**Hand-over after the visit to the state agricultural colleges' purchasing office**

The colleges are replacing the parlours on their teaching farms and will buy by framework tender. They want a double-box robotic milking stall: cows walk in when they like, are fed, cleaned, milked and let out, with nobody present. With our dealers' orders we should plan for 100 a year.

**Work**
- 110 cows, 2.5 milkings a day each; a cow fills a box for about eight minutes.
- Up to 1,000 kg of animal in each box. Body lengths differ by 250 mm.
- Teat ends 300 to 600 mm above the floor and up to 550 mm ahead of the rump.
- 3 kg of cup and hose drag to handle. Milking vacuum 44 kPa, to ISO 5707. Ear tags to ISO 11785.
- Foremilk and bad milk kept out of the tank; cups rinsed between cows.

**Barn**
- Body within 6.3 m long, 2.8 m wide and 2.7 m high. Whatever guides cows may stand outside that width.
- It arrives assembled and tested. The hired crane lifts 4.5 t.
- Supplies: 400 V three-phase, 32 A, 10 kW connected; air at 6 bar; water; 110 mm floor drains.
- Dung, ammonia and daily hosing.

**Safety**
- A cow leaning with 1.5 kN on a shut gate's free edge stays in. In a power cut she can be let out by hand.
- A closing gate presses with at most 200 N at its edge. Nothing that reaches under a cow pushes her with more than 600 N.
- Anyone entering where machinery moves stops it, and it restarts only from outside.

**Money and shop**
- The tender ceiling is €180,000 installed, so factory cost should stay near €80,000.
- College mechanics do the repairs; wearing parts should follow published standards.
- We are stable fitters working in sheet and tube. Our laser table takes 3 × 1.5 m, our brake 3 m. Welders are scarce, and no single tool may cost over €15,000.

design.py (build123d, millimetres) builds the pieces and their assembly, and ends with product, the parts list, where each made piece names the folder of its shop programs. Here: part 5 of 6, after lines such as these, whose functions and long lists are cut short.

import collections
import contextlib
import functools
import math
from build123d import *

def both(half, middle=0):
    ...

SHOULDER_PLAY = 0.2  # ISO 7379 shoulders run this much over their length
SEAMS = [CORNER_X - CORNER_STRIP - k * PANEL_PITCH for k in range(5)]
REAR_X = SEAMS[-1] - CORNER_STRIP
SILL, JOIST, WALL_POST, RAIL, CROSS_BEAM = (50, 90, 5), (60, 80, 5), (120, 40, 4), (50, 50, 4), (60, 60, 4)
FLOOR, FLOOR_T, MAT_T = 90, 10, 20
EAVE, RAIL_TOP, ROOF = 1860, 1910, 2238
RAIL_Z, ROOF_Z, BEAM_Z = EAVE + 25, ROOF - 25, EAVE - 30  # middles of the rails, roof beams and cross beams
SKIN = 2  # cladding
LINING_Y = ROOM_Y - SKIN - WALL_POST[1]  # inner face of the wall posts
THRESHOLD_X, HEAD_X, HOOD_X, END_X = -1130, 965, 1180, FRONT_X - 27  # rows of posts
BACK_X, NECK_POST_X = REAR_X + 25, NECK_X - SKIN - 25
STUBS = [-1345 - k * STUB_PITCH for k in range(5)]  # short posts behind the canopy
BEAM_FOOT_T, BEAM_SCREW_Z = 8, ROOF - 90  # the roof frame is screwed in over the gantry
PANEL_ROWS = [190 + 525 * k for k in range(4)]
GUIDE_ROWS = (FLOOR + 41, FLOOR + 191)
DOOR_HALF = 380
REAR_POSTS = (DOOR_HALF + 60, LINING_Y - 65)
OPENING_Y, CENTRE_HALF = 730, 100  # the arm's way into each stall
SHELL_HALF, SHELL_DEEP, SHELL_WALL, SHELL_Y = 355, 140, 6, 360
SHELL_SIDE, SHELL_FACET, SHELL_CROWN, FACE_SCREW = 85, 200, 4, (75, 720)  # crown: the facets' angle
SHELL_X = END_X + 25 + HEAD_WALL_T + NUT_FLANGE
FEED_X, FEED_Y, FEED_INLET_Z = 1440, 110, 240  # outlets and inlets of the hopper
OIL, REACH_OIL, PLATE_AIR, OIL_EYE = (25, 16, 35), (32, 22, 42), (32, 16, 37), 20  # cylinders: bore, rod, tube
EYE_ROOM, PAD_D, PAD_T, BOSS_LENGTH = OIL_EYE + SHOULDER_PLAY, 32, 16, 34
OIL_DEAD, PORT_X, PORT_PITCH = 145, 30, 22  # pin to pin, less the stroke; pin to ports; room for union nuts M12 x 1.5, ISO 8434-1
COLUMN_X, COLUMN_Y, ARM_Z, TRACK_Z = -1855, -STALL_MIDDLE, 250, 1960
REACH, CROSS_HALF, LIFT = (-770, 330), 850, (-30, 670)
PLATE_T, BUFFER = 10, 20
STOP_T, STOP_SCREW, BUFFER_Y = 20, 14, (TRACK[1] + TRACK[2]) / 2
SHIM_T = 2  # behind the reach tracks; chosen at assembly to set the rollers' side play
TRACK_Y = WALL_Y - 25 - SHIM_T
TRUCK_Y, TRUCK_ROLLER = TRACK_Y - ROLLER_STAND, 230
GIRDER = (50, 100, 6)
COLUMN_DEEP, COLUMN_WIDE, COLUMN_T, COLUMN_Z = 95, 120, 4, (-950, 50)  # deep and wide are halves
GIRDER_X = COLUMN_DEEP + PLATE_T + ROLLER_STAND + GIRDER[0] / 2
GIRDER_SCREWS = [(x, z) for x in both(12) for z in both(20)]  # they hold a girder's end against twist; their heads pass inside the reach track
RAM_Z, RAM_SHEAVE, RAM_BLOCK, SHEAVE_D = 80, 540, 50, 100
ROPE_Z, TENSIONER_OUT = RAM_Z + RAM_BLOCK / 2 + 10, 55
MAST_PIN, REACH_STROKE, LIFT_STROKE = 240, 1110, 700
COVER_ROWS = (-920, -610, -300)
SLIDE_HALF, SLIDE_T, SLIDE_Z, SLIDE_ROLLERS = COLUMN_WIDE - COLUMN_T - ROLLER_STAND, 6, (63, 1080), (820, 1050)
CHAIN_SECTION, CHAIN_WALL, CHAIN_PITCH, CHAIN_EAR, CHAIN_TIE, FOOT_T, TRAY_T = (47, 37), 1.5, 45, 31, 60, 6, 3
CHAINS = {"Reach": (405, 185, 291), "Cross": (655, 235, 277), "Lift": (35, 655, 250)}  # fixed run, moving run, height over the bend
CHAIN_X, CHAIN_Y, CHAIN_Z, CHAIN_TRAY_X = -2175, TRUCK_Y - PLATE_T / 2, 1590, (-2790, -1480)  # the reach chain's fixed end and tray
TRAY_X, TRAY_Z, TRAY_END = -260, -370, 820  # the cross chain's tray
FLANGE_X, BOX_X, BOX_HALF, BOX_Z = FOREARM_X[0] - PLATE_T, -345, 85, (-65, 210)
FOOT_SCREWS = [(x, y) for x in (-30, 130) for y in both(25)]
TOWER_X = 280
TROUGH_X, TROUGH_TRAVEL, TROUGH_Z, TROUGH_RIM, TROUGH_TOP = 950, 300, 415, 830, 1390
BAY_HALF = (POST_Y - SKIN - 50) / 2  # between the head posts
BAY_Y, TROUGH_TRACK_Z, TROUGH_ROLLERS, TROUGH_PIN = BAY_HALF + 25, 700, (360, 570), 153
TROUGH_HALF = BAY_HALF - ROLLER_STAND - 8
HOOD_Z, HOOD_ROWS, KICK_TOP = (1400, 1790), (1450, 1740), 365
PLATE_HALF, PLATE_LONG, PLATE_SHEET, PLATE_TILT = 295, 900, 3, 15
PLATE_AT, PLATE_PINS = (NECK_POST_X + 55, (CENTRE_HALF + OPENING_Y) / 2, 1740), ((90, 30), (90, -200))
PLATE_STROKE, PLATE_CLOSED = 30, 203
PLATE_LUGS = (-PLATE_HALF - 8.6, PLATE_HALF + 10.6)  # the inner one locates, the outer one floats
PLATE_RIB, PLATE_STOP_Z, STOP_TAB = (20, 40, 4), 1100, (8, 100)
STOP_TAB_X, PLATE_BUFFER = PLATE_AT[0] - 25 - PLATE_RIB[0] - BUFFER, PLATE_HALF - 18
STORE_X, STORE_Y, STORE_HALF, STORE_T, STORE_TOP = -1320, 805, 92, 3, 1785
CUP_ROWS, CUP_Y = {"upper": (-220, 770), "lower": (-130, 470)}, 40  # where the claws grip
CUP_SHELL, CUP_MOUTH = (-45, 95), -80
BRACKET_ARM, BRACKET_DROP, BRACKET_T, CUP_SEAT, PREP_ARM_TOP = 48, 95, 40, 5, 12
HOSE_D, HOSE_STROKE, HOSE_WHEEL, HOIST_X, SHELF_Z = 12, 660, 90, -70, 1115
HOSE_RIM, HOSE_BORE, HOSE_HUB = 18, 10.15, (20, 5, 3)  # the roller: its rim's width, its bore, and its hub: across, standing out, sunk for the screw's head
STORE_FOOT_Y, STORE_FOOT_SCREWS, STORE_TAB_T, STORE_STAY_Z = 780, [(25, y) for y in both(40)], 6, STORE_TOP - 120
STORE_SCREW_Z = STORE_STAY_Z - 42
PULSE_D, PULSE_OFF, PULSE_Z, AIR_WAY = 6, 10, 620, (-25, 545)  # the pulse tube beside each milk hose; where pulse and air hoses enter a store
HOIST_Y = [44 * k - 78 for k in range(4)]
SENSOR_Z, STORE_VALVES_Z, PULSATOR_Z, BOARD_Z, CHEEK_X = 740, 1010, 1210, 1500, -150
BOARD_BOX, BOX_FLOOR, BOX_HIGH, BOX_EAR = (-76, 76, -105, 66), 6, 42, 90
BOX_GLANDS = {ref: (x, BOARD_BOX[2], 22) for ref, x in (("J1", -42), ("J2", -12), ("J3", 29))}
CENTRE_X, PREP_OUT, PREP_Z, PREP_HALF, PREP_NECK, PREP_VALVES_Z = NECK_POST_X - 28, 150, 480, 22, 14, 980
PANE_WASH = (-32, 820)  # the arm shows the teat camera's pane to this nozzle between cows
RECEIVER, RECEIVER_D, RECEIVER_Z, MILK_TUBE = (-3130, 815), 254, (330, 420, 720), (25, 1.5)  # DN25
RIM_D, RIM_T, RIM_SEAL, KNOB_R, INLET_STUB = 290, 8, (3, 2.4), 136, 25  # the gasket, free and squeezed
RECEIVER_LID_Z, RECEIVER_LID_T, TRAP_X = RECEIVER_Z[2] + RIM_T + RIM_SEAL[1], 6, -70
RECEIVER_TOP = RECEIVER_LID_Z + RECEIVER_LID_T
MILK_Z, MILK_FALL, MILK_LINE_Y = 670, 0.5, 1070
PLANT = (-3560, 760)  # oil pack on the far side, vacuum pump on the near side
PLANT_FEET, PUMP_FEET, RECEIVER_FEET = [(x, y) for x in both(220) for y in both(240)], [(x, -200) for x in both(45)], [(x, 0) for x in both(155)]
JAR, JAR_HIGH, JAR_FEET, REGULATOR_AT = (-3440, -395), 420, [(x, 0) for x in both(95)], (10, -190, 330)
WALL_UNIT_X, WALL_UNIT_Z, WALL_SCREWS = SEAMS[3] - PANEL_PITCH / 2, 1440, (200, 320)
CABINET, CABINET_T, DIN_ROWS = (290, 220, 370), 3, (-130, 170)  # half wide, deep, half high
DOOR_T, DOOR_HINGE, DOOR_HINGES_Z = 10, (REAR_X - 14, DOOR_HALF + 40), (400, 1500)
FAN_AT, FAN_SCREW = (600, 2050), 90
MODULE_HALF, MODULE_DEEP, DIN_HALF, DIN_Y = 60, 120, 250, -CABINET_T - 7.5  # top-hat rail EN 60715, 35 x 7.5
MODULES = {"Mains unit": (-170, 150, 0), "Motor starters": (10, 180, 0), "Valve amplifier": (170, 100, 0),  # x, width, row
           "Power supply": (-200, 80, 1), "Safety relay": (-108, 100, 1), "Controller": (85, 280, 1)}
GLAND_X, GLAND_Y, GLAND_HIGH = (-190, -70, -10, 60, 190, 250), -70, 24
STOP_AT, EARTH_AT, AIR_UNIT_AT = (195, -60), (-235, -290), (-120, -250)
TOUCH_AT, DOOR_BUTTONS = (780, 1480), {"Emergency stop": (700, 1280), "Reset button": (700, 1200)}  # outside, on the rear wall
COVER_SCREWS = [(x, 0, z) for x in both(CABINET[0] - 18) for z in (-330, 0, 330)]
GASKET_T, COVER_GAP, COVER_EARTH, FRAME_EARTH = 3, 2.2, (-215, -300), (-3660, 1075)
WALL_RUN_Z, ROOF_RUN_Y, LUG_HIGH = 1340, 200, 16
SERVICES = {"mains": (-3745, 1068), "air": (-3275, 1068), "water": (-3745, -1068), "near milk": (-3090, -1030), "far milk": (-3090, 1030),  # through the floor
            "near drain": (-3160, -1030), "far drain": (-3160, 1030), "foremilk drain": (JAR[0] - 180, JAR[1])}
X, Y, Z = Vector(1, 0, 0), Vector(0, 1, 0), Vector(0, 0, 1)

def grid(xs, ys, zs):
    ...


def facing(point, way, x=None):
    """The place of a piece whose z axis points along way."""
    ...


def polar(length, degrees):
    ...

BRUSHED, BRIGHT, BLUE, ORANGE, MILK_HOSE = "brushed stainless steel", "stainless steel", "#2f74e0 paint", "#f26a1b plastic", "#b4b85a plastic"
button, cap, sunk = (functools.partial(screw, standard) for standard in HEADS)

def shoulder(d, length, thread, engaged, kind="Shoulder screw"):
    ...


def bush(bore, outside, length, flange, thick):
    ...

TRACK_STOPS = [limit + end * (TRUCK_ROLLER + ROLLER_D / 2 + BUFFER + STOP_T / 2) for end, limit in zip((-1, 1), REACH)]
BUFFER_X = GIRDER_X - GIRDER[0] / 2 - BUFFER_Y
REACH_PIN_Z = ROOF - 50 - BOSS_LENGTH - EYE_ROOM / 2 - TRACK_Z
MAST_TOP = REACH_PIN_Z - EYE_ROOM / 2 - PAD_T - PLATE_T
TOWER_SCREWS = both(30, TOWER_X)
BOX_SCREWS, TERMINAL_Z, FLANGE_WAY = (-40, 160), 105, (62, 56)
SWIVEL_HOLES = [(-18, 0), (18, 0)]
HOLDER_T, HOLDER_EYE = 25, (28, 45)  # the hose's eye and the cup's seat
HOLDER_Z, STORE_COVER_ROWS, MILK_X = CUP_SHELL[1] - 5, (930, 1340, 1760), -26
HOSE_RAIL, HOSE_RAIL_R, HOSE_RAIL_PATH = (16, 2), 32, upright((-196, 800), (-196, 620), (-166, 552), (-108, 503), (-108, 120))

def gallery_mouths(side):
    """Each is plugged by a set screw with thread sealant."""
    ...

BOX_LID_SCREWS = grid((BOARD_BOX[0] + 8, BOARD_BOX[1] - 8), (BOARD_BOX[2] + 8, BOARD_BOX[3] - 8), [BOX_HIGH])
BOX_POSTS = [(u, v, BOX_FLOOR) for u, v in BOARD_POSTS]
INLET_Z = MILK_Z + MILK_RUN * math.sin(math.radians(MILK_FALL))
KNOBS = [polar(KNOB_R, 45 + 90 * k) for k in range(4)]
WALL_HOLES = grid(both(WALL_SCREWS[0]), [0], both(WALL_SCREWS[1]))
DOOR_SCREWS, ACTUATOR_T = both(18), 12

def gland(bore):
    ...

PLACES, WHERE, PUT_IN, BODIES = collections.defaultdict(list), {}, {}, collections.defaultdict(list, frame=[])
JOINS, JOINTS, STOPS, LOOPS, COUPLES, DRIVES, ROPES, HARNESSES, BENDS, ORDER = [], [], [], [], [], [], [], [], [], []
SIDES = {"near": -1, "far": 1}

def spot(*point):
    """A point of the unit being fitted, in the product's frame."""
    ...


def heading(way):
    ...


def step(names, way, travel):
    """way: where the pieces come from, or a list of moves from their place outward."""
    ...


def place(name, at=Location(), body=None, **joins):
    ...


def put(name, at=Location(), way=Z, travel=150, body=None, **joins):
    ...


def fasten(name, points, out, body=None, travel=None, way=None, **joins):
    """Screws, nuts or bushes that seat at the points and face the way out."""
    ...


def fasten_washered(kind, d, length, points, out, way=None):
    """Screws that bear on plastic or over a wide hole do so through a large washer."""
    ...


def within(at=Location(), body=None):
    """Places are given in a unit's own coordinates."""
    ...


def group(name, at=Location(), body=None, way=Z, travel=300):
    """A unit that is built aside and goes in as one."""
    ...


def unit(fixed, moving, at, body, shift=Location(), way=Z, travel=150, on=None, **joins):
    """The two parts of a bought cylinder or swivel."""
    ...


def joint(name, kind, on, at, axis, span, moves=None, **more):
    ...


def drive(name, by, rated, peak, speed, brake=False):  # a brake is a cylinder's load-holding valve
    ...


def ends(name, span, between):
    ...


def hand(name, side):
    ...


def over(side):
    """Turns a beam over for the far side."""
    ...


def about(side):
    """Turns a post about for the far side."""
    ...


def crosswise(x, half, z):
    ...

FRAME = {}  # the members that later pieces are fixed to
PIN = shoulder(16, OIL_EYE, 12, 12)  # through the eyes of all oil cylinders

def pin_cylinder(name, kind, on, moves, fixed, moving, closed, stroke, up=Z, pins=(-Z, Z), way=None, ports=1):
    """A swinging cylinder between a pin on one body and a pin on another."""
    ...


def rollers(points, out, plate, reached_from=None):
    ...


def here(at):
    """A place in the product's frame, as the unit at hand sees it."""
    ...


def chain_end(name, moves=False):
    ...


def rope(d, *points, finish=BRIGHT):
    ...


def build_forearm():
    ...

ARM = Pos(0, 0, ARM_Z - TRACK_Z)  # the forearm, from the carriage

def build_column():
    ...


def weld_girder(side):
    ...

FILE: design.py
def build_bridge():
    girder = FRAME["girder"] = weld_girder(-1)
    put("Rope anchor", Pos(-GIRDER_X - SHEAVE_D / 2, 0, 0), -X, weld=girder)
    FRAME["hangers"] = [put("Tray hanger", Pos(-GIRDER_X - 25, y, 0), -X, weld=girder) for y in (-950, -100, 750)]
    FRAME["Cross anchor"] = put("Cross chain tray", Pos(TRAY_X, 0, TRAY_Z), X, weld=FRAME["hangers"])
    for name, side in SIDES.items():
        with within(facing((-GIRDER_X - SHEAVE_D / 2, 25 * side, ROPE_Z), Y * side, Z)):
            with group(f"{name} rope tensioner", travel=60):
                put("Rope tensioner")
                put("Lock nut M8", way=-Z, travel=40)
            fasten("Lock nut M8", [(0, 0, -RAIL[2])], -Z, travel=14, way=[-Z * 14, X * 60])
    with group("column", Pos(0, COLUMN_Y, 0), "cross", X):
        wheels = build_column()
    with group("front girder", way=X):
        front = weld_girder(1)
        mast = put("Mast", Pos(GIRDER_X, 0, GIRDER[1] / 2), weld=front)
        plate = put("Mast plate", Pos(MAST_PIN, 0, MAST_TOP), weld=mast)
        put("Pin pad", Pos(MAST_PIN, 0, MAST_TOP + PLATE_T), weld=plate)
    ram = FRAME["cross"] = unit("Cross ram rod", "Cross ram barrel", Pos(-GIRDER_X, 0, RAM_Z), "cross ram", Pos(0, COLUMN_Y / 2, 0))
    span, trucks = both(CROSS_HALF, -COLUMN_Y), {}
    for side, wheel_copy, limit in zip((-1, 1), wheels, span):
        out, sheave = Y * side, Vector(-GIRDER_X, COLUMN_Y / 2 + side * RAM_SHEAVE, ROPE_Z)
        with group(f"end truck {'near' if side < 0 else 'far'}", way=out):
            truck = put("End truck", Pos(0, side * (TRUCK_Y - PLATE_T / 2), 0))
            if side > 0:
                spacer = put("Spacer tube", chain_end("Reach", True) * Pos(-25, 0, -FOOT_T - 10), -Z, weld=truck)
                FRAME["Reach driver"] = put("Reach chain driver", chain_end("Reach", True), -Z, weld=spacer)
            buffers = fasten("Rubber buffer", grid(both(BUFFER_X), [side * (TRUCK_Y - PLATE_T)], [0]), -out, travel=30)
            trucks[side] = rollers(grid(both(TRUCK_ROLLER), [side * TRUCK_Y], [0]), out, PLATE_T)
        fasten(cap(10, 20), [(middle + x, side * TRUCK_Y, z) for middle in both(GIRDER_X) for x, z in GIRDER_SCREWS], out)
        fasten("Lock nut M16", [(-GIRDER_X, side * TRUCK_Y, RAM_Z)], out, travel=40)
        put("Rope sheave", Pos(sheave - Z * (OIL_EYE / 2 - 0.1)), body="cross ram")
        fasten(PIN, [sheave + Z * (EYE_ROOM - OIL_EYE / 2)], Z, "cross ram")
        STOPS.append({"joint": "cross", "at": limit, "between": [wheel_copy, buffers[0]]})
        r = SHEAVE_D / 2
        rope(4, ("reach", (-GIRDER_X - r, (25 + TENSIONER_OUT) * side, ROPE_Z), out), ("cross ram", sheave - X * r, out), ("cross ram", sheave + out * r, X), ("cross ram", sheave + X * r, -out), ("cross", (r - GIRDER_X, COLUMN_Y + 26 * side, ROPE_Z), -out))
    joint("cross", "slide", "reach", (0, COLUMN_Y, 0), Y, span, after={"reach": REACH[0]})
    joint("cross ram", "slide", "reach", (-GIRDER_X, 0, RAM_Z), Y, [v / 2 for v in span])
    COUPLES.append({"follows": "cross ram", "drive": "cross", "ratio": 0.5, "cable": True})
    drive("cross", ram, 1100, 1470, 500, brake=True)
    for side in (-1, 1):
        with group(f"reach track {'near' if side < 0 else 'far'}", Pos(0, side * TRACK_Y, 0) * over(side), "frame", Y * side):
            put("Reach track")
            for end, limit, x, wheel_copy in zip((-1, 1), REACH, TRACK_STOPS, trucks[side]):
                put("Track stop", Pos(x, 0, 0), Y)
                fasten(sunk(6, 16), grid([x], [0], both(STOP_SCREW)), -Y)
                buffer, = fasten("Rubber buffer", [(x - end * STOP_T / 2, BUFFER_Y, 0)], -X * end, travel=30)
                STOPS.extend([{"joint": "reach", "at": limit, "between": [wheel_copy, buffer]}] * (side < 0))


def hang_gantry():
    with within(Pos(COLUMN_X, 0, TRACK_Z)):
        with group("gantry", body="reach", travel=2100):
            build_bridge()
        for side in (-1, 1):
            posts = [x - COLUMN_X for x in STUBS[:4]]
            step([place("Track shim", Pos(x, side * (TRACK_Y + SHIM_T / 2), 0)) for x in posts], Z, 400)
            fasten(cap(8, 12), grid(posts, [side * (TRACK_Y + SHIM_T + RAIL[2])], both(15)), Y * side, travel=80)
        joint("reach", "slide", "frame", (0, 0, 0), X, REACH)
        with within(Pos(0, COLUMN_Y, 0) * ARM, "lift"):
            with group("forearm", way=[-Z * 12, -Y * 150, -X * 1300, Y * 570]):
                build_forearm()
            for pair in (FOOT_SCREWS[:2], FOOT_SCREWS[2:]):
                fasten(cap(8, 16), [(x, y, SLIDE_Z[0]) for x, y in pair], Z, travel=200)


def close_roof():
    """The roof frame is welded and pickled aside, and comes off again for the gantry."""
    with group("roof frame"):
        rail = FRAME["roof run"] = put("Roof cable rail", Pos(0, ROOF_RUN_Y, ROOF - 50))
        FRAME["roof"] = [put("Roof beam", Pos(x, 0, ROOF_Z), weld=rail) for x in STUBS]
        for x, beam in zip(STUBS, FRAME["roof"]):
            for side in (-1, 1):
                put("Beam foot", Pos(x, side * (TRACK_Y - BEAM_FOOT_T / 2), BEAM_SCREW_Z), Y * side, weld=beam)
        put("Pin boss", facing((STUBS[4], 0, ROOF - 50), -Z), -Z, weld=FRAME["roof"][4])
    for side in (-1, 1):
        step([place("Track shim", Pos(x, side * (TRACK_Y + SHIM_T / 2), BEAM_SCREW_Z)) for x in STUBS], Z, 200)
        fasten(cap(8, 12), grid(STUBS, [side * (TRACK_Y + SHIM_T + RAIL[2])], both(15, BEAM_SCREW_Z)), Y * side, travel=80)
    z = TRACK_Z + REACH_PIN_Z
    out = COLUMN_X + MAST_PIN - STUBS[4] - REACH_STROKE - OIL_DEAD
    FRAME["reach"] = unit("Reach cylinder barrel", "Reach cylinder rod", Pos(STUBS[4], 0, z), "reach", Pos(out, 0, 0), Y)
    fasten(PIN, [(STUBS[4], 0, z - EYE_ROOM / 2)], -Z)
    fasten(PIN, [(COLUMN_X + MAST_PIN, 0, z + EYE_ROOM / 2)], Z, "reach")
    drive("reach", FRAME["reach"], 1700, 2280, 500, brake=True)


def cover_arm():
    with within(Pos(COLUMN_X, COLUMN_Y, TRACK_Z), "cross"):
        put("Column cover", Pos(-COLUMN_DEEP, 0, 0), [-X * 10, -Y * 300, -Z * 500, -X * 500, Y * 720])
        fasten(button(5, 10), grid([-COLUMN_DEEP - 1.5], both(COLUMN_WIDE - 27), COVER_ROWS), -X, way=[-X * 30, -Z * 50])
        with within(ARM, "lift"):
            for sheet, plate, at, half, way in (("Rear box cover", "Rear box side", Pos(BOX_X, 0, 0), BOX_HALF, [-X * 300, Z * 350, Y * 420]), ("Tower roof", "Tower side", Pos(TOWER_X, 0, 45), 45, [Z * 200])):
                with group(sheet.lower(), at, way=way):
                    middle = put(sheet)
                    for side in (-1, 1):
                        put(plate, Pos(0, side * (half + 0.75), 0), Y * side, weld=middle)
            for side in (-1, 1):
                fasten(button(5, 10), grid(TOWER_SCREWS, [46.5 * side], [25]), Y * side)
                fasten(button(5, 10), grid([FLANGE_X + 5], [side * (BOX_HALF + 1.5)], BOX_SCREWS), Y * side)


def weld_stall_mounts():
    for side in (-1, 1):
        with within(Pos(0, side * BAY_Y, 0)):
            for edge, row in ((side, side), (-side, 0)):
                put("Trough track", Pos(TROUGH_X, edge * BAY_HALF, TROUGH_TRACK_Z) * over(edge), [-Y * edge * 100, -X * 700], weld=FRAME["head", row])
            top = TROUGH_Z - PAD_T - EYE_ROOM - BOSS_LENGTH
            tie = FRAME["bay tie", side] = put("Bay tie", crosswise(END_X, BAY_HALF, top - 25), -X, 900, weld=[FRAME["head", side][1], FRAME["head", 0][1]])
            put("Pin boss", Pos(END_X, 0, top), weld=tie)
        FRAME["lugs", side] = [put(name, Pos(PLATE_AT[0], side * (PLATE_AT[1] + y), PLATE_AT[2]), -Z, weld=FRAME["beams"][0]) for name, y in zip(("Rear plate lug", "Outer plate lug"), PLATE_LUGS)]
        put("Inner stop tab", Pos(STOP_TAB_X, side * 25, PLATE_STOP_Z) * over(-side), Y * side, weld=FRAME["neck", 0])
        put("Outer stop tab", Pos(STOP_TAB_X, side * OPENING_Y, PLATE_STOP_Z) * over(side), -Y * side, weld=FRAME["neck", side])
        for edge in (-1, 1):
            put("Shell stay", Pos(SHELL_X, side * SHELL_Y, FACE_SCREW[1]) * over(-edge), X, weld=FRAME["head wall"])
        FRAME["wall run", side] = put("Wall cable rail", Pos(0, side * (LINING_Y - 4), WALL_RUN_Z), -Y * side, weld=FRAME["wall", side][:4])
        for z in both(WALL_SCREWS[1], WALL_UNIT_Z):
            put("Wall rail", Pos(WALL_UNIT_X, side * (LINING_Y - 10), z) * about(-side), -Y * side, weld=FRAME["wall", side][3:])
    FRAME["Reach anchor"] = put("Reach chain tray", Pos(0, CHAIN_Y, CHAIN_Z), -Y, weld=FRAME["wall", 1][:3])
    FRAME["stall run"] = put("Stall cable rail", Pos(0, 0, RAIL_TOP), weld=list(FRAME["ties"].values())[:3])
    FRAME["door pins"] = [put("Door hinge pin", Pos(*DOOR_HINGE, z), -X, weld=FRAME["jamb", 1]) for z in DOOR_HINGES_Z]


def fit_troughs():
    for name, side in SIDES.items():
        trough = f"{name} trough"
        with within(Pos(TROUGH_X, side * BAY_Y, 0)):
            z = TROUGH_Z - PAD_T - EYE_ROOM / 2
            ram = FRAME[trough] = unit("Trough cylinder barrel", "Trough cylinder rod", facing((END_X - TROUGH_X, 0, z), Z * side, -X), trough, way=-X, travel=700)
            fasten(PIN, [(END_X - TROUGH_X, 0, z + EYE_ROOM / 2)], Z, way=[Z * 90, -X * 120])
            with group(trough, body=trough, way=-X, travel=750):
                bowl = put("Trough bowl")
                front = put("Trough front", way=-X, weld=bowl)
                seat = facing((TROUGH_PIN, 0, TROUGH_Z), -Z, X)
                put("Pin pad", seat, -Z, weld=put("Trough doubler", seat, -Z, weld=bowl))
                for edge in (-1, 1):
                    cheek = put("Trough cheek", Pos(0, edge * (TROUGH_HALF - 1.5), 0), Y * edge, weld=[bowl, front])
                    put("Trough roller bar", Pos(0, edge * (TROUGH_HALF + 4), TROUGH_TRACK_Z), Y * edge, weld=cheek)
                for edge in (-1, 1):
                    for x, reached_from in zip(TROUGH_ROLLERS, (Z, X)):
                        rollers([(x, edge * (TROUGH_HALF + 8), TROUGH_TRACK_Z)], Y * edge, 8, reached_from)
                FRAME["reader", side] = put("Transponder reader", Pos(0, 0, TROUGH_Z + 75), -X)
                fasten(button(6, 20), grid([-16], both(130), [TROUGH_Z + 75]), -X)
                FRAME["bowl", side] = bowl
            fasten(PIN, [(TROUGH_PIN, 0, z - EYE_ROOM / 2)], -Z, trough, 100)
            joint(trough, "slide", "frame", (TROUGH_ROLLERS[0], 0, TROUGH_TRACK_Z), -X, (0, TROUGH_TRAVEL))
            ends(trough, (0, TROUGH_TRAVEL), ram)
            drive(trough, ram, 1000, 1700, 50, brake=True)
        FRAME["feeders", side] = [put("Feed dispenser", Pos(FEED_X, y, RAIL_TOP), [-Z * 60, -X * 700]) for y in both(FEED_Y, side * SHELL_Y)]
        fasten(button(6, 10), [(FEED_X, v, RAIL_TOP - 5) for y in both(FEED_Y, side * SHELL_Y) for v in both(55, y)], -Z, travel=280)
        put("Feed hood", Pos(HOOD_X - 25, side * BAY_Y, 0), -X, 400)
        for edge in (-1, 1):
            fasten(button(6, 12), grid([HOOD_X], [side * BAY_Y + edge * (BAY_HALF - SKIN)], HOOD_ROWS), -Y * edge, way=[-Y * edge * 60, X * 100])


def hang_rear_plates():
    for name, side in SIDES.items():
        plate, inward = f"{name} rear plate", -Y * side
        with within(Pos(PLATE_AT[0], side * PLATE_AT[1], PLATE_AT[2])):
            for out, y, lug in zip((inward, -inward), PLATE_LUGS, FRAME["lugs", side]):
                fasten(bush(16, 18, 12, 24, 1), [out * (abs(y) - 7.5)], -out, press=lug)
            low = PLATE_STOP_Z - PLATE_AT[2]
            buffers = fasten("Rubber buffer", grid([STOP_TAB_X - PLATE_AT[0]], both(PLATE_BUFFER), [low]), X, travel=30)
            with group(plate, body=plate, way=[-Z * 100, X * 400, -inward * 900]):
                sheet = put(hand("Rear plate", side))
                rib = put("Rear plate rib", crosswise(-25 - PLATE_RIB[0] / 2, PLATE_HALF - 5, low), -X, weld=sheet)
                put("Dung gutter", Pos(PLATE_SHEET - 25, 0, 22 - PLATE_LONG) * Rot(-4 * side, 0, 0), X, weld=sheet)
                for edge in (-1, 1):
                    put("Pin pad", facing(Y * edge * (PLATE_HALF - PLATE_SHEET), -Y * edge), -Y * edge, weld=sheet)
                fixed, moving = (Vector(x, 0, z) + inward * (PLATE_HALF + PAD_T + EYE_ROOM / 2) for x, z in PLATE_PINS)
                seat = facing(moving - inward * (PAD_T + EYE_ROOM / 2), inward, X)
                put("Pin pad", seat, inward, weld=put("Rear plate doubler", seat, inward, weld=sheet))
            for out, length in ((inward, 16), (-inward, 20)):
                fasten(shoulder(16, length, 12, 15, "Long-thread shoulder screw"), [out * (PLATE_HALF + length + SHOULDER_PLAY)], out, plate)
            joint(plate, "hinge", "frame", (0, 0, 0), -Y, (0, PLATE_TILT))
            ends(plate, [0], [rib, buffers[0]])
            FRAME[plate] = pin_cylinder(plate, "Plate cylinder", "frame", plate, fixed + inward * 0.1, moving + inward * 0.1, PLATE_CLOSED, PLATE_STROKE, Y, (inward, inward), X, -1)
            drive(plate, FRAME[plate], 32, 43, 20)


def swivel_bracket(name, piece, edge, half, jets=()):
    """A bracket on the shaft of an air swivel, which is screwed to the outside of a plate. edge: that plate's side."""
    face = Y * edge * (half + 4 + STORE_T)
    with group(f"{name} arm", body=name, way=[-Z * 30, -X * 250]):
        copy = put(piece)
        if jets:
            fasten("Wash jet", grid([-BRACKET_ARM], jets, [BRACKET_T / 2 - CUP_SEAT]), Z, travel=40)
            for mouth, out in gallery_mouths(edge):
                fasten("Set screw M8x16", [mouth], out)
    swivel = FRAME[name] = unit("Bracket swivel housing", "Bracket swivel shaft", facing(face, -Y * edge, X * edge), name, way=Y * edge, travel=40)
    fasten(cap(5, 50), [face + Vector(u, 46 * edge, 0) for u, _ in SWIVEL_HOLES], Y * edge)
    fasten("Set screw M6x16", [(0, edge * (half - 14), -BRACKET_T / 2)], -Z, name)
    joint(name, "hinge", "frame", (0, 0, 0), -Y, (0, 90))
    drive(name, swivel, 1.9, 2.5, 120)
    return copy


def build_cup(name, at, body, way, **joins):
    with group(name, at, body, way):
        shell = put("Cup shell", **joins)
        put("Cup liner", way=-Z, travel=220, press=shell)


def fit_stores():
    for name, side in SIDES.items():
        out, cheek = Y * side, side * (STORE_HALF + STORE_T)
        with group(f"{name} cup store", Pos(STORE_X, side * STORE_Y, 0), way=-X):
            back = put("Store back")
            cheeks = [put("Store cheek", Pos(0, edge * (STORE_HALF + STORE_T / 2), 0), Y * edge, weld=back) for edge in (side, -side)]
            put("Hoist shelf", Pos(HOIST_X, 0, SHELF_Z), -X, 300, weld=cheeks)
            post = Vector(NECK_POST_X - 25 - STORE_X, side * (OPENING_Y + 25 - STORE_Y), STORE_SCREW_Z)
            put("Stay tab", Pos(post), X, weld=put("Store stay", Pos(0, post.Y, STORE_STAY_Z), X, weld=back))
            put("Store foot", Pos(0, side * (STORE_FOOT_Y - STORE_Y), FLOOR), X, weld=back)
            put("Hose rail", Pos(0, -cheek - side * HOSE_RAIL[0] / 2, 0), -out, weld=cheeks[1])
            FRAME["cheek", side], FRAME["store back", side] = cheeks[0], back
            FRAME["sensors", side] = put("Quarter sensor block", Pos(-STORE_T, 0, SENSOR_Z), -X, 300)
            fasten(button(6, 12), grid([-STORE_T - 6], both(42), [SENSOR_Z]), -X)
            fasten("Blanking plug", [(MILK_X, -side * (STORE_HALF - 2), MILK_Z)], -out, travel=40, press=FRAME["sensors", side])
            fasten("Small grommet", [(AIR_WAY[0], cheek, AIR_WAY[1])], out, travel=30, press=cheeks[0])
            for k, y in enumerate(HOIST_Y):
                hoist, top = f"{name} hose lift {k + 1}", SHELF_Z + HOSE_STROKE + 38
                ram = unit("Hose cylinder barrel", "Hose cylinder rod", Pos(HOIST_X, y, SHELF_Z), hoist, Pos(0, 0, HOSE_STROKE), -Z, 1850)
                put("Rod nut", Pos(HOIST_X, y, top - 5), body=hoist)
                put("Roller carrier", Pos(HOIST_X, y, top), body=hoist)
                hub = Vector(HOIST_X, y + 8.1 + HOSE_HUB[1] + HOSE_RIM / 2, top + 29)
                put("Hose roller", facing(hub + Y * HOSE_RIM / 2, -Y), body=hoist)
                fasten(shoulder(10, 20, 8, 12), [hub + Y * (HOSE_RIM / 2 - HOSE_HUB[2] + 0.1)], Y, hoist)
                FRAME["hoist", side, k] = ram, hub, hoist
            for row, (x, z) in reversed(CUP_ROWS.items()):
                bracket = f"{name} {row} bracket"
                put("Cup holder", Pos(x, 0, z + HOLDER_Z), -X, 250)
                for edge in (-1, 1):
                    fasten(button(5, 16), grid(both(18, x), [edge * (STORE_HALF + STORE_T)], [z + HOLDER_Z + 12]), Y * edge)
                for k, y in zip((0, 3) if row == "upper" else (1, 2), both(CUP_Y)):
                    cup, (ram, hub, hoist) = f"{name} cup {k + 1}", FRAME["hoist", side, k]
                    build_cup(cup, Pos(x, y, z), cup, [-Z * 40, -X * 250])
                    joint(cup, "cord", "frame", (x, y, z + HOLDER_Z + HOLDER_T), -Z, (0, z + CUP_MOUTH - FLOOR), after={bracket: 90})
                    joint(hoist, "slide", "frame", hub, -Z, (0, HOSE_STROKE))
                    COUPLES.append({"follows": hoist, "drive": cup, "ratio": 0.5, "cable": True})
                    drive(cup, ram, 110, 147, 600)
                    for d, off, foot in ((HOSE_D, 0, 5), (PULSE_D, PULSE_OFF, 10)):
                        r = HOSE_WHEEL / 2 + off
                        rope(d, (cup, (x - off, y, z + CUP_SHELL[1] + 14), Z), ("frame", (x - off, y, z + HOLDER_Z + HOLDER_T), Z), (hoist, hub - X * r, Z), (hoist, hub + Z * r, X), (hoist, hub + X * r, -Z),
                             ("frame", (MILK_X + off, HOIST_Y[k] + 14, SENSOR_Z - foot), -Z), finish=MILK_HOSE)
            for row, (x, z) in CUP_ROWS.items():
                bracket = f"{name} {row} bracket"
                with within(Pos(x + BRACKET_ARM, 0, z - BRACKET_DROP)):
                    swivel_bracket(bracket, hand("Cup bracket", side), side, STORE_HALF - 4, jets=both(CUP_Y))
                    fasten(bush(10, 12, 7, 18, 1), [(0, -cheek, 0)], -out, press=cheeks[1])
                    fasten(shoulder(10, 8, 8, 16, "Bracket pivot screw"), [-out * (STORE_HALF + 4.2)], -out, bracket)
            for key, piece, z in (("store valves", "Valve terminal", STORE_VALVES_Z), ("pulsator", "Pulsator", PULSATOR_Z)):
                FRAME[key, side] = put(piece, Pos(CHEEK_X, cheek, z) * Rot(0, 0, -90 * side), out)
                fasten(cap(6, 12), grid(both(65, CHEEK_X), [cheek + 8 * side], [z]), out)
            with within(facing((CHEEK_X + 20, cheek, BOARD_Z), out, -X * side)):
                put("Board box")
                fasten(button(5, 10), grid(both(BOX_EAR), [0], [5]), Z)
                for (ref, at), copy in zip(BOX_GLANDS.items(), fasten("Small cable gland", BOX_GLANDS.values(), -Y, travel=30)):
                    FRAME["gland", (side, ref)] = {"by": copy, "at": spot(Vector(at) - Y * 5), "along": heading(-Y)}
                fasten("Board standoff", BOX_POSTS, Z, travel=60)
                FRAME["board", side] = put("Stall board", Pos(0, 0, BOX_FLOOR + 10))
                fasten(cap(3, 6), [Vector(p) + Z * 11.6 for p in BOX_POSTS], Z, travel=50)
        fasten(cap(8, 16), [(STORE_X + x, side * STORE_FOOT_Y + y, FLOOR + STORE_TAB_T) for x, y in STORE_FOOT_SCREWS], Z)
        fasten(button(6, 12), [(NECK_POST_X - 25 - STORE_TAB_T, side * (OPENING_Y + 25), STORE_SCREW_Z)], -X)
        with within(Pos(NECK_POST_X - 30, side * (OPENING_Y + 45), FLOOR + 1) * about(side)):
            put("Hose guide", way=Y, travel=250)
        fasten_washered(button, 6, 16, grid([NECK_POST_X - 35], [side * (OPENING_Y + 25)], GUIDE_ROWS), -X)
    with group("centre panel", way=-X):
        panel = FRAME["centre panel"] = put("Centre panel", Pos(CENTRE_X, 0, 0))
        with within(Pos(CENTRE_X - PREP_OUT, 0, PREP_Z)):
            put("Preparation lug", Pos(0, -PREP_HALF - 5.5, 0), -X, weld=panel)
            arm = swivel_bracket("preparation cup", "Preparation cup arm", -1, PREP_HALF)
            build_cup("preparation cup", Pos(-BRACKET_ARM, 0, PREP_ARM_TOP + 24.7) * Rot(180, 0, 0), "preparation cup", -X, snap=arm)  # the claws take it out
            for d, off in ((HOSE_D, 0), (PULSE_D, PULSE_OFF)):
                rope(d, ("preparation cup", (-BRACKET_ARM - off, 0, PREP_ARM_TOP + 5 - CUP_SHELL[1]), -Z), ("frame", (-BRACKET_ARM - off, -70, -270), -Z),
                     ("frame", (25, -95, -360 - off), X), ("frame", (PREP_OUT - 35 + off, -5, -360 - off), Y), ("frame", (PREP_OUT - 35 + off, 90, -265), Z),
                     ("frame", (PREP_OUT - 35 + off, 90, 60), Z), ("frame", (PREP_OUT - 35 + off, 0, PREP_VALVES_Z - 60 - PREP_Z), Z), finish=MILK_HOSE)
        FRAME["preparation valves"] = put("Preparation valves", Pos(CENTRE_X, 0, PREP_VALVES_Z), -X)
        fasten(cap(6, 12), grid([CENTRE_X - 8], both(35), [PREP_VALVES_Z]), -X)
        FRAME["pane nozzle"] = put("Spray nozzle", facing((CENTRE_X, *PANE_WASH), -X, -Z), -X, 30)
    fasten(button(6, 12), grid([CENTRE_X], [0], PANEL_ROWS), -X)


def cover_stalls():
    for side in (-1, 1):
        put("Kick wall", Pos(HEAD_X - 25, side * BAY_Y, 0), [X * 60, Y * side * 900])
        for edge in (-1, 1):
            fasten(button(6, 12), grid([HEAD_X], [side * BAY_Y + edge * (BAY_HALF - 3)], GUIDE_ROWS), -Y * edge, way=[-Y * edge * 60, X * 100])
        with within(Pos(STORE_X, side * STORE_Y, 0)):
            put("Store cover", Pos(-261, 0, 0), -X, 45)
            for edge in (-1, 1):
                fasten(button(5, 10), grid([-243], [edge * (STORE_HALF + STORE_T + 1.5)], STORE_COVER_ROWS), Y * edge, way=[Y * edge * 30, -X * 60])
            with within(facing((CHEEK_X + 20, side * (STORE_HALF + STORE_T), BOARD_Z), Y * side, -X * side)):
                put("Board box lid", way=[Z * 30, X * side * 300])
                fasten(cap(4, 16), [Vector(p) + Z * 4 for p in BOX_LID_SCREWS], Z, way=[Z * 30, X * side * 300])

def fit_plant():
    fasten("Floor grommet", [(x, y, FLOOR) for x, y in SERVICES.values()], Z, travel=40, press=FRAME["plant"])
    FRAME["frame earth"], = fasten(cap(6, 10), [(*FRAME_EARTH, FLOOR + 1)], Z)
    for name, side in SIDES.items():
        with within(Pos(PLANT[0], side * PLANT[1], FLOOR)):
            FRAME["plant", side] = put("Oil pack" if side > 0 else "Vacuum pump", travel=300)
            fasten(cap(8, 16), [(x, y, 6) for x, y in PLANT_FEET], Z)
        with within(Pos(RECEIVER[0], side * RECEIVER[1], 0) * about(-side)):
            FRAME["milk pump", side] = put("Milk pump", Pos(0, 0, FLOOR))
            fasten(cap(8, 16), [(x, y, FLOOR + 6) for x, y in PUMP_FEET], Z)
            with group(f"{name} receiver"):
                shell = put("Receiver shell", Rot(0, 0, 180))
                cone = put("Receiver cone", Pos(0, 0, RECEIVER_Z[0]), -Z, weld=shell)
                put("Receiver spigot", Pos(0, 0, RECEIVER_Z[0] + 2) * Rot(0, 90, 0), -Z, weld=cone)
                put("Receiver rim", Pos(0, 0, RECEIVER_Z[2]), weld=shell)
                stub = put("Inlet stub", Pos(0, RECEIVER_D / 2, INLET_Z) * Rot(0, 0, 90), Y, weld=shell)  # welded through, and dressed from inside
                for end in (-1, 1):
                    put("Receiver leg", about(end) * Pos(RECEIVER_D / 2, 0, FLOOR), -X * end, weld=shell)
            fasten(cap(8, 16), [(x, y, FLOOR + 5) for x, y in RECEIVER_FEET], Z)
            coupling = put("Pipe coupling", facing((0, RECEIVER_D / 2 + INLET_STUB + 1, INLET_Z), Y), Y, 30, clamp=stub)
        FRAME["milk line", side] = put("Milk line", Pos(STORE_X + MILK_X, 0, MILK_Z) * Rot(0, -MILK_FALL, 0) * over(side), [Y * side * 16, Z * 80, -X * 280, Z * 110, -Y * side * 300], clamp=coupling)
        with within(Pos(RECEIVER[0], side * RECEIVER[1], 0)):
            put("Receiver gasket", Pos(0, 0, RECEIVER_Z[2] + RIM_T))
            with group(f"{name} receiver lid", travel=420):
                lid = put("Receiver lid", Pos(0, 0, RECEIVER_LID_Z))
                FRAME["spray ball", side] = put("Spray ball", Pos(-TRAP_X, 0, RECEIVER_TOP - 35), -Z, weld=lid)
                FRAME["trap", side] = put("Sanitary trap", Pos(TRAP_X, 0, RECEIVER_TOP) * about(-side), weld=lid)
                FRAME["probe", side] = put("Level probe", Pos(0, 0, RECEIVER_TOP), travel=420, weld=lid)
            fasten("Star knob", [p + Z * RECEIVER_TOP for p in KNOBS], Z, travel=40)
        FRAME["bucket", side] = put("Separation bucket", Pos(RECEIVER[0], side * 230, FLOOR), rests=FRAME["plant"])
    FRAME["regulator"] = put("Vacuum regulator", WHERE[FRAME["plant", -1]] * Pos(REGULATOR_AT))
    with within(Pos(*JAR, FLOOR)):
        FRAME["jar"] = put("Waste jar")
        fasten(cap(8, 16), [(x, y, 6) for x, y in JAR_FEET], Z)
    with within(Pos(WALL_UNIT_X, 20 - LINING_Y, WALL_UNIT_Z) * about(1)):
        FRAME["heater"] = put("Water heater", way=-Y)
        fasten(cap(8, 16), [Vector(p) - Y * 4 for p in WALL_HOLES], -Y)


def fit_door():
    x = REAR_X + SKIN
    FRAME["door switch"] = put("Door switch", Pos(x, -DOOR_HALF, 1050), Y)
    fasten(cap(5, 30), grid([x + 20], [25 - DOOR_HALF], both(35, 1050)), Y)
    with group("door", body="door", way=[Z * 52, -X * 300]):
        put("Door pane", Pos(x, 0, 0))
        leaves = [put("Door hinge leaf", Pos(*DOOR_HINGE, z), -X) for z in DOOR_HINGES_Z]
        put("Door handle", Pos(x - DOOR_T, 60 - DOOR_HALF, 1050), -X)
        fasten_washered(button, 6, 20, [(x, DOOR_HALF - 25, z + dz) for z in DOOR_HINGES_Z for dz in DOOR_SCREWS], X)
        actuator = put("Door actuator", Pos(x, 60 - DOOR_HALF, 1050), X)
        fasten_washered(button, 6, 35, grid([x + ACTUATOR_T], [60 - DOOR_HALF], both(60, 1050)), X)
    joint("door", "hinge", "frame", (*DOOR_HINGE, DOOR_HINGES_Z[0]), -Z, (0, 90), lifts_off=True, holds_by="hand")  # shut, the switch's magnet holds it
    ends("door", [0], [actuator, FRAME["door switch"]])
    ends("door", [90], [leaves[0], FRAME["door pins"][0]])


CABINET_PLACE = Pos(WALL_UNIT_X, LINING_Y - 20, WALL_UNIT_Z)
GLANDS = {-1: {"Supply": 19, "Motors": 18, "Far motors": 16, "Oil valves": 16, "Far store": 16, "Air dump": 5},  # below, and above in the plate turned over
          1: {"Arm": 14, "Stalls": 25, "Stall stops": 10, "Near store": 18, "Door": 10, "Panel": 13}}


def fit_cabinet():
    half, _, high = CABINET
    with within(CABINET_PLACE):
        with group("control cabinet", way=[-Y * 950, -X * 100]):
            body = FRAME["cabinet"] = put("Cabinet body")
            for end in (-1, 1):
                put("Cabinet end", Pos(0, 0, end * (high + CABINET_T / 2)) * Rot(0, 180 * (end > 0), 0), Z * end, weld=body)
            for end, row in GLANDS.items():
                holes = [-end * x for x in GLAND_X]
                for x, (name, bore) in zip(holes, row.items()):
                    copy, = fasten(gland(bore), [(x, GLAND_Y, end * (high + CABINET_T))], Z * end, travel=30)
                    FRAME["gland", name] = {"by": copy, "at": spot(x, GLAND_Y, end * (high + 10)), "along": heading(Z * end)}
                fasten("Gland nut", grid(holes, [GLAND_Y], [end * high]), -Z * end, travel=30, way=[-Z * end * 40, X * end * 30, -Y * 200])
            rails = [put("DIN rail", Pos(0, -CABINET_T, z), [-Y * 60, X * 10, -Y * 100]) for z in DIN_ROWS]
            fasten(button(5, 6), grid(both(DIN_HALF - 12), [-CABINET_T - 1], DIN_ROWS), -Y)
            for name, (x, _, row) in MODULES.items():
                FRAME[name] = put(name, Pos(x, DIN_Y, DIN_ROWS[row]), -Y, 300, snap=rails[row])
            FRAME["earth screw"], = fasten(cap(6, 8), [(EARTH_AT[0], -CABINET_T - 1, EARTH_AT[1])], -Y)
            FRAME["air unit"] = put("Air service unit", Pos(half, *AIR_UNIT_AT), X)
            fasten(button(5, 10), grid([half + 4], both(52, AIR_UNIT_AT[0]), [AIR_UNIT_AT[1]]), X)
        FRAME["wired"] = fasten(cap(8, 16), [Vector(p) - Y * CABINET_T for p in WALL_HOLES], -Y, travel=1000)[-1]


def cover_cabinet():
    with within(CABINET_PLACE * Pos(0, -CABINET[1] - COVER_GAP, 0)):
        with group("cabinet cover", way=[-Y * 750, -X * 100]):
            put("Cabinet gasket", way=Y, glue=put("Cabinet cover"))
            FRAME["cover earth"], = fasten(button(8, 16), [(COVER_EARTH[0], -SKIN, COVER_EARTH[1])], -Y)
            fasten("Lock nut M8", [(COVER_EARTH[0], 1, COVER_EARTH[1])], Y, travel=30)
            put("Emergency stop head", facing((STOP_AT[0], -SKIN, STOP_AT[1]), -Y), -Y)
            FRAME["stop"] = put("Emergency stop contacts", facing((STOP_AT[0], 0, STOP_AT[1]), -Y, X), Y)
        fasten(shoulder(6, 4, 5, 8), [Vector(p) - Y * SKIN for p in COVER_SCREWS], -Y)


# ---------------------------------------------------------------- harnesses
def cores(kind, amps, **colours):
    return {"kind": kind, "cores": [(net.replace("V24", "+24V"), colour.replace("earth", "green-yellow"), amps) for net, colour in colours.items()]}


def hose(kind, d):
    return {"kind": kind, "d": d}


BUS = cores("4x0.5 screened twisted-pair chain cable", 1.2, V24="brown", GND="blue", A="white", B="black")
SENSOR = cores("4x0.25 screened chain cable", 0.1, V24="brown", A="white", GND="blue", B="black")
TWIN = cores("2x0.5 cable", 1.7, V24="brown", GND="blue")
SIGNAL = cores("2x0.5 cable", 0.3, V24="brown", S="blue")
CHANNELS = cores("4x0.25 cable", 0.1, S11="brown", S12="white", S21="blue", S22="black")
SWITCH = cores("3x0.14 robot cable", 0.05, V24="brown", S="black", GND="blue")  # from an air actuator's position sensor
FEED = cores("2x0.5 cable", 0.8, V24="brown", GND="blue")
ETHERNET = {"kind": "Cat6 chain cable", "d": 6}
OIL_HOSE, AIR_HOSE, THIN_HOSE, VACUUM_HOSE = hose("hydraulic hose DN4", 8), hose("PU hose 8x6", 8), hose("PU hose 4x2.5", 4), hose("vacuum hose", 25)
AXIS_HOSE, WATER_HOSE, PULSE_HOSE, SUCTION_HOSE = hose("hydraulic hose DN6", 11), hose("PE hose 8x6", 8), hose("pulse hose", PULSE_D), hose("vacuum hose", 12)
DIP_HOSE, TERMINAL_FACE = hose("PE hose 4x2.5", 4), FLANGE_X - 30
A_CODED = {"brown": 1, "white": 2, "blue": 3, "black": 4}  # IEC 61076-2-101 and -104
PIN_ORDER = {"M12 4": A_CODED, "M8 4": A_CODED, "M8 3": {"brown": 1, "black": 2, "blue": 3},  # the middle contact of three is marked 4
             "M23 6": {"brown": 1, "black": 2, "green-yellow": 3, "grey": 6}}  # motor plug; 4 and 5 are for a brake
CUT_LENGTHS = {  # free lengths, run by run
    "Supply feed": [170], "Starter feed": [212], "Controller feed": [285], "Relay feed": [140], "Starter stop": [215], "Auger feed": [170], "Stop report": [70],
    "Valve feed": [315], "Starter bus": [165], "Valve bus": [165], "Emergency stop": [463], "Air dump": [795, 215], "Panel": [280, 320, 210, 295, 200, 150, 240, 275],
    "Supply": [310, 340, 195, 195, 310], "Cabinet earth": [90], "Cover earth": [260], "Motors": [195, 205, 215, 340, 405, 405, 610, 375, 795, 820],
    "Far motors": [205, 220, 540, 560, 820], "Oil valves": [195, 525, 210, 505], "Door": [145, 166, 450, 530, 655, 120],
    "Arm": [150, 135, 705, 595, 635, 630, 785, 915, 310, 305, 540, 340, 325, 410, 295, 160, 200, 185, 415, 175, 245, 165, 345, 200], "Centring air": [88],
    "Centring release air": [68], "Centring sensor": [58], "Swivel sensor": [150], "Roll right air": [100], "Right pull air": [165], "Right pull sensor": [140],
    "Roll left air": [100], "Left pull air": [165], "Left pull sensor": [140], "Wrist": [140, 95, 120, 320, 175, 1120, 63, 170, 160, 155, 75],
    "Stalls": [125, 717, 430, 820, 755, 985, 285, 300, 180, 700, 785, 399, 335, 305, 145, 371, 335, 435, 405, 615, 335, 745, 87, 399, 340, 305, 145, 366, 335, 435, 405, 335, 615, 745, 87],
    "Near store": [155, 150, 813, 475, 815, 809, 419, 510, 295, 415, 680, 810, 785, 755, 1330, 305, 56, 435, 300, 610, 135, 185, 325], "Near pulsator": [56, 110],
    "Near pulses": [425, 225], "Near quarters": [56, 295, 210],
    "Near store air": [135, 130, 125, 120, 125, 125, 150, 200, 140, 140, 140, 250, 250, 160, 100, 175, 120, 200, 160, 235, 200],
    "Near plate air": [430, 400, 525, 310, 285, 390, 255, 430, 420, 255, 135],
    "Far store": [515, 695, 410, 634, 839, 439, 810, 785, 755, 1330, 380, 56, 435, 300, 610, 135, 185, 325], "Far pulsator": [56, 115], "Far pulses": [420, 225],
    "Far quarters": [56, 320, 210], "Far store air": [135, 130, 125, 120, 125, 125, 150, 200, 140, 140, 140, 250, 250, 260, 225, 220, 180, 190, 135, 165, 110],
    "Far plate air": [430, 400, 525, 310, 285], "Near vacuum": [570], "Far vacuum": [830, 800, 800, 905], "Near separation": [755], "Far separation": [755],
    "Near milk": [280], "Near drain": [280], "Far milk": [280], "Far drain": [280], "Jar vacuum": [510], "Pane wash": [100], "Foremilk drain": [200], "Water": [310, 470],
    "Air": [450, 855], "Preparation": [765, 699, 770, 865, 620, 250, 275, 275],
}


class Loom:
    """One harness. Its places are given in the coordinates of the unit at hand."""

    def __init__(self, name, after=None):
        self.entry = {"name": name, "after": after or FRAME["wired"], "ends": {}, "holds": {}, "runs": [], "wires": [], "cables": []}
        self.lengths, self.pins = iter(CUT_LENGTHS.get(name, ())), collections.Counter()
        HARNESSES.append(self.entry)

    def end(self, key, on, by, at, out, row=None, **more):
        self.entry["ends"][key] = {**({"on": on} if on else {}), "by": by, "at": spot(*at), "out": heading(out), **({"row": heading(row)} if row else {}), **more}
        return key

    def socket(self, module, x, end, by, y=GLAND_Y, **more):
        """A plug on the top or the underside of a module in the cabinet."""
        middle, _, row = MODULES[module]
        with within(here(CABINET_PLACE)):
            return self.end(f"{module} {len(self.entry['ends']) + 1}", FRAME[module], by, (middle + x, y, DIN_ROWS[row] + end * MODULE_HALF), Z * end, X, fitted_in_place=True, keyed="coding pins", **more)

    def site(self, service):
        """Goes on under the floor, to the barn's own line."""
        return self.end("site", None, "open", (*SERVICES[service], 50), Z)

    def board(self, side, ref):
        self.entry["ends"][ref] = {"board": FRAME["board", side], "ref": ref, "fitted_in_place": True}
        return ref

    def hold(self, entry):
        key = f"h{len(self.entry['holds']) + 1}"
        self.entry["holds"][key] = entry
        return key

    def gland(self, name=None):
        return self.hold(FRAME["gland", name or self.entry["name"]])

    def tie(self, on, at, along):
        """With nothing to tie on, a loose breakout."""
        return self.hold({**({"tie": on} if on else {}), "at": spot(*at), "along": heading(along)})

    def lug(self, on, at, out, along, d=10):
        """Ties a bundle of diameter d to a lug, which is welded to a member as soon as that is in place."""
        copy = place("Tie lug", facing(at, out, along), next(body for body, members in BODIES.items() if on in members), weld=on)
        steps, entry = PUT_IN[on]
        steps.insert(steps.index(entry) + 1, {"put": [copy], "from": heading(out), "travel": 40})
        return self.tie(copy, Vector(at) + out * (LUG_HIGH + d / 2), along)

    def chain(self, name, d, *via):
        """Leads the bundle to an energy chain and through it."""
        holds = []
        for moves, member in ((False, "anchor"), (True, "driver")):
            with within(chain_end(name, moves)):
                holds.append(self.tie(FRAME[f"{name} {member}"], (-CHAIN_TIE, 0, d / 2 + CHAIN_WALL), X))
        fixed, moving, high = CHAINS[name]
        self.run(*via, holds[0])
        with within(chain_end(name)):
            r = (high - d) / 2 - CHAIN_WALL
            bend = [spot(fixed + v.X, 0, high / 2 + v.Y) for v in (polar(r, a) for a in (-90, 0, 90))]
        self.entry["runs"].append({"via": [holds[0], round(fixed + moving + 2 * CHAIN_TIE + math.pi * r), *bend, holds[1]], "chain": True})
        return holds[1]

    def cylinder(self, name, oil, signals, *via, face=-X, kind=OIL_HOSE, port=PORT_X):
        """Two hoses and the sensor's cable, to a face of a cylinder's valve block."""
        barrel = FRAME[name][0]
        ports, socket, row = [((port, 30, 0), (port, 49, 0), Z), ((port + 22, 44, 0), (port + 58, 44, 0), X), ((port + 22, 31, -14), (port + 58, 31, -14), X)][[-X, Y, -Z].index(face)]
        pitch, lead = PORT_PITCH, SENSOR
        if kind is THIN_HOSE:  # push-in fittings
            ports, socket, pitch, lead = (port, 25, 0), (port, 37, 0), 12, SWITCH
        with within(here(WHERE[barrel])):
            hoses, sensor = self.end(name, barrel, "fitting", ports, face, row, pitch=pitch), self.end(name + " sensor", barrel, "M8 4", socket, face)
        self.branch(kind, oil, *via, hoses, count=2)
        self.branch(lead, signals, *via, sensor)

    def input(self, key, terminal, at, out, **more):
        """A sensor's plug on a valve terminal."""
        return self.end(f"{key} input", terminal, "M8 4", at, out, fitted_in_place=True, keyed="numbered sleeves", **more)

    def length(self, a, b):
        """Between two ties in line a bundle lies straight; the other lengths are listed."""
        holds = self.entry["holds"]
        if a in holds and b in holds:
            span = Vector(holds[b]["at"]) - Vector(holds[a]["at"])
            if all(span.cross(Vector(holds[h]["along"])).length < 0.02 * span.length for h in (a, b)):
                return math.ceil(1.003 * span.length)
        return next(self.lengths, 0)

    def run(self, start, *stops):
        points = []
        for stop in stops:
            if isinstance(stop, str):
                self.entry["runs"].append({"via": [start, self.length(start, stop), *points, stop], **({"cover": "ties"} if stop in self.entry["holds"] else {})})
                start, points = stop, []
            else:
                points.append(spot(*stop))
        return start

    def pin(self, end, colour):
        """A round plug takes each colour on its standard pin; elsewhere a core takes the next free one."""
        self.pins[end] += 1
        order = PIN_ORDER.get(self.entry["ends"][end].get("by"))
        return str(order[colour] if order else self.pins[end])

    def cable(self, kind, a, b, count=1):
        for _ in range(count):
            rows = [[net, self.pin(a, colour), self.pin(b, colour), colour, amps] for net, colour, amps in kind.get("cores", ())]
            self.entry["cables"].append({**kind, "from": a, "to": b, **({"cores": rows} if rows else {})})

    def branch(self, kind, source, *via, count=1):
        self.cable(kind, source, self.run(*via), count)


def wire_cabinet():
    def link(name, kind, a, b, by, y, **more):
        loom = Loom(name)
        first = loom.socket(*a, by, y, **more)
        loom.branch(kind, first, first, loom.socket(*b, by, y, **more))

    power = lambda amps: cores("2x1.5 cable", amps, V24="brown", GND="blue")
    pair = cores("2x0.25 screened twisted-pair cable", 0.1, A="white", B="black")
    link("Supply feed", cores("3x1.5 cable", 2.5, L1="brown", N="blue", PE="earth"), ("Mains unit", -50, 1), ("Power supply", -28, -1), "pluggable 5.08 3", -105)
    link("Starter feed", cores("4x6 cable", 15.5, L1="brown", L2="black", L3="grey", PE="earth"), ("Mains unit", -15, 1), ("Motor starters", -65, 1), "ferrule", -30, pitch=10)
    link("Controller feed", power(8.5), ("Power supply", 10, -1), ("Controller", -55, -1), "pluggable 5.08 2", -80)
    link("Relay feed", power(9), ("Power supply", 20, 1), ("Safety relay", 23, 1), "pluggable 5.08 2", -105)
    groups = cores("8x0.25 cable", 0.1, OIL11="brown", OIL12="white", OIL21="blue", OIL22="black", PLANT11="green", PLANT12="yellow", PLANT21="grey", PLANT22="pink")
    link("Starter stop", groups, ("Safety relay", -22, -1), ("Motor starters", -20, 1), "pluggable 3.81 8", -105)
    link("Auger feed", power(3.4), ("Safety relay", -10, -1), ("Controller", -80, -1), "pluggable 5.08 2", -35)
    link("Stop report", cores("2x0.25 cable", 0.1, STOP="brown", DOOR="white"), ("Safety relay", 25, -1), ("Controller", -125, -1), "pluggable 3.81 2", -35)
    link("Valve feed", power(5), ("Safety relay", 20, -1), ("Valve amplifier", -30, 1), "pluggable 5.08 2", -100)
    link("Starter bus", pair, ("Controller", -25, -1), ("Motor starters", 50, 1), "pluggable 3.81 2", -40)
    link("Valve bus", pair, ("Controller", 110, -1), ("Valve amplifier", 25, 1), "pluggable 3.81 2", -40)
    with within(CABINET_PLACE):
        loom = Loom("Emergency stop")
        relay = loom.end("relay", FRAME["Safety relay"], "pluggable 3.81 4", (MODULES["Safety relay"][0], DIN_Y - MODULE_DEEP, DIN_ROWS[1]), -Y, X)
        loom.branch(CHANNELS, relay, relay, (-80, -165, 20), loom.end("button", FRAME["stop"], "ferrule", (STOP_AT[0] - 15, 30 - CABINET[1], STOP_AT[1]), -X, Z, pitch=8))
        loom = Loom("Air dump")
        relay = loom.end("relay", FRAME["Safety relay"], "pluggable 3.81 4", (MODULES["Safety relay"][0] + 30, DIN_Y - MODULE_DEEP, DIN_ROWS[1]), -Y, X, fitted_in_place=True, keyed="coding pins")
        valve = loom.end("dump valve", FRAME["air unit"], "M12 4", (CABINET[0] + 82, AIR_UNIT_AT[0] - 10, AIR_UNIT_AT[1] - 30), -Z)
        loom.branch(cores("4x0.25 cable", 0.1, DUMP1="brown", DUMP2="white", GND="blue", VENTED="black"), relay, relay, (100, -160, 70), (255, -130, -60), loom.gland(), valve)


def wire_operator_panel():
    loom, later = Loom("Panel"), {"after": "@operator panel"}
    above = loom.gland()
    network, feed, relay = loom.socket("Controller", -125, 1, "RJ45", -35), loom.socket("Controller", -95, 1, "pluggable 3.81 2", -35), loom.socket("Safety relay", -20, 1, "pluggable 3.81 6", -105)
    for plug in (network, feed, relay):
        loom.run(plug, above)
    with within(CABINET_PLACE):
        low = loom.run(above, (-280, -120, CABINET[2] + 85), *(loom.lug(FRAME["cabinet"], (-CABINET[0], -170, z), -X, Z, 12) for z in (300, -110)))
    for key, kind, plug, by, y in (("network", ETHERNET, network, "RJ45", 0), ("supply", TWIN, feed, "pluggable 3.81 2", 50)):
        loom.branch(kind, plug, low, loom.end(f"panel {key}", FRAME["touch panel"], by, (REAR_X + 18, TOUCH_AT[0] + y, TOUCH_AT[1] - 110), -Z, Y, **later))
    for (name, (y, z)), kind in zip(DOOR_BUTTONS.items(), (CHANNELS, cores("2x0.25 cable", 0.1, S33="brown", S34="white"))):
        loom.branch(kind, relay, low, loom.end(name, FRAME[name], "ferrule", (REAR_X + 32, y + 15, z), Y, Z, pitch=8, **later))


def wall_lug(loom, side, post, x, z, d=10):
    return loom.lug(FRAME["wall", side][post], (SEAMS[post] + x, side * LINING_Y, z), -Y * side, Z, d)


def jamb_lug(loom, side, y, z, d):
    return loom.lug(FRAME["jamb", side], (REAR_X + SKIN + WALL_POST[1], side * (REAR_POSTS[0] + y), z), X, Z, d)


def beam_lugs(loom, beam, face, ys, d=10):
    """face: the rear side, the underside or the front side of a roof beam."""
    out = X * face if face else -Z
    return [loom.lug(FRAME["roof"][beam], Vector(STUBS[beam], y, ROOF_Z) + out * 25, out, Y, d) for y in ys]


def wash_outlet(loom, x, y):
    return loom.end("wash unit", FRAME["heater"], "fitting", (WALL_UNIT_X + x, y + 20 - LINING_Y, WALL_UNIT_Z + 380), Z, Y, pitch=12)


def air_outlet(loom, y):
    with within(here(CABINET_PLACE)):
        return loom.end("air", FRAME["air unit"], "fitting", (CABINET[0] + 45, AIR_UNIT_AT[0] + y, AIR_UNIT_AT[1] + 30), Z)


def wire_mains():
    loom = Loom("Supply")
    site = loom.site("mains")
    with within(CABINET_PLACE):
        switch = loom.end("main switch", FRAME["Mains unit"], "ferrule", (GLAND_X[0], GLAND_Y, DIN_ROWS[0] - MODULE_HALF), -Z, X, pitch=12)
        bar = loom.end("bar", FRAME["Mains unit"], "ferrule", (GLAND_X[0], -35, DIN_ROWS[0] - MODULE_HALF), -Z)
    lugs, below = [wall_lug(loom, 1, 4, 30, z, 19) for z in (350, 750)], loom.gland()
    loom.branch(cores("5x6 cable", 18, L1="brown", L2="black", L3="grey", N="blue", PE="earth"), site, site, *lugs, below, switch)
    loom.run(bar, below)
    loom.run(lugs[0], loom.end("frame", FRAME["frame earth"], "ring M6", (*FRAME_EARTH, FLOOR), -X, Z))
    loom.entry["wires"].append(["PE", "bar.1", "frame.1", "6 mm2 green-yellow"])
    for name, y, stud, ring, at, off in (("Cabinet earth", -25, "earth screw", "ring M6", (EARTH_AT[0], -CABINET_T, EARTH_AT[1]), -Y),
                                         ("Cover earth", -100, "cover earth", "ring M8", (COVER_EARTH[0], -CABINET[1] - COVER_GAP, COVER_EARTH[1]), Y)):
        loom = Loom(name)
        with within(CABINET_PLACE):
            loom.run(loom.end("bar", FRAME["Mains unit"], "ferrule", (EARTH_AT[0], y, DIN_ROWS[0] - MODULE_HALF), -Z), loom.end("stud", FRAME[stud], ring, at, Z, off))
        loom.entry["wires"].append(["PE", "bar.1", "stud.1", "6 mm2 green-yellow"])

    motor = lambda amps: cores("4x1.5 cable", amps, U="brown", V="black", W="grey", PE="earth")
    terminals = lambda name, on, at, out=Z: loom.end(name, on, "M23 6", at, out, fitted_in_place=True)
    for name, side, places in (("Motors", -1, range(3)), ("Far motors", 1, range(3, 5))):
        loom = Loom(name)
        start = loom.gland()
        starters = [loom.socket("Motor starters", 32 * k - 64, -1, "ferrule", -100, pitch=7.5) for k in places]
        for terminal in starters:
            loom.run(terminal, start)
        if side < 0:
            across_door = [loom.lug(FRAME["rear rails"][0], (BACK_X + 25, y, RAIL_Z), X, Y, 17) for y in (820, 270, -270, -820)]
            start = loom.run(start, *(wall_lug(loom, 1, 4, -42, z, 21) for z in (1040, 1650)), *across_door, *(wall_lug(loom, -1, 4, -42, z, 21) for z in (1650, 1040)))
            loom.branch(motor(4.8), starters[0], start, terminals("vacuum pump", FRAME["plant", -1], (PLANT[0] - 140, -PLANT[1] - 200, FLOOR + 330)))
            loom.branch(motor(2.9), starters[1], start, terminals("heater", FRAME["heater"], (WALL_UNIT_X - 80, 170 - LINING_Y, WALL_UNIT_Z - 380), -Z))
        else:
            loom.branch(motor(4.8), starters[0], start, terminals("oil pack", FRAME["plant", 1], (PLANT[0] - 80, PLANT[1] - 130, FLOOR + 660)))
        pump = terminals("milk pump", FRAME["milk pump", side], (RECEIVER[0] - 35, side * (RECEIVER[1] - 325), FLOOR + 178), -X)
        loom.branch(motor(1.5), starters[-1], start, wall_lug(loom, side, 3, -40, 600, 8), (SEAMS[3] - 75, side * 850, 330), pump)

    loom = Loom("Oil valves")
    plug, limiter, below = loom.socket("Valve amplifier", -15, -1, "D-sub 25"), loom.socket("Valve amplifier", -30, -1, "pluggable 3.81 2", -100), loom.gland()
    coils = cores("19x0.5 screened cable", 0.8, **{f"Y{k + 1}": "black" for k in range(18)}, GND="blue")
    loom.branch(coils, plug, plug, below, loom.end("manifold", FRAME["plant", 1], "M23 19", (PLANT[0] + 100, PLANT[1] + 100, FLOOR + 430), Z, fitted_in_place=True))
    loom.run(limiter, below)
    loom.branch(FEED, limiter, below, loom.end("limiter", FRAME["plant", 1], "M12 4", (PLANT[0] + 52, PLANT[1] + 216, FLOOR + 450), Z))

    loom = Loom("Door")
    above, fan, relay = loom.gland(), loom.socket("Power supply", 0, 1, "pluggable 3.81 2"), loom.socket("Safety relay", -15, 1, "pluggable 3.81 4")
    for plug in (fan, relay):
        loom.run(plug, above)
    loom.branch(TWIN, fan, above, loom.end("fan", FRAME["fan"], "M8 3", (REAR_X + 50, FAN_AT[0] + 102, FAN_AT[1]), Y, after=FRAME["fan"], fitted_in_place=True))
    lugs = [loom.lug(FRAME["rear rails"][1], (BACK_X + 25, y, ROOF_Z), X, Y, 5) for y in (800, 300, -200)]
    lugs += [(BACK_X + 65, -340, RAIL_Z)] + [loom.lug(FRAME["jamb", -1], (BACK_X, -DOOR_HALF, z), Y, Z, 5) for z in (1650, 1250)]
    loom.branch(CHANNELS, relay, above, *lugs, loom.end("switch", FRAME["door switch"], "M12 4", (BACK_X, 14 - DOOR_HALF, 1095), Z, after=FRAME["door switch"]))
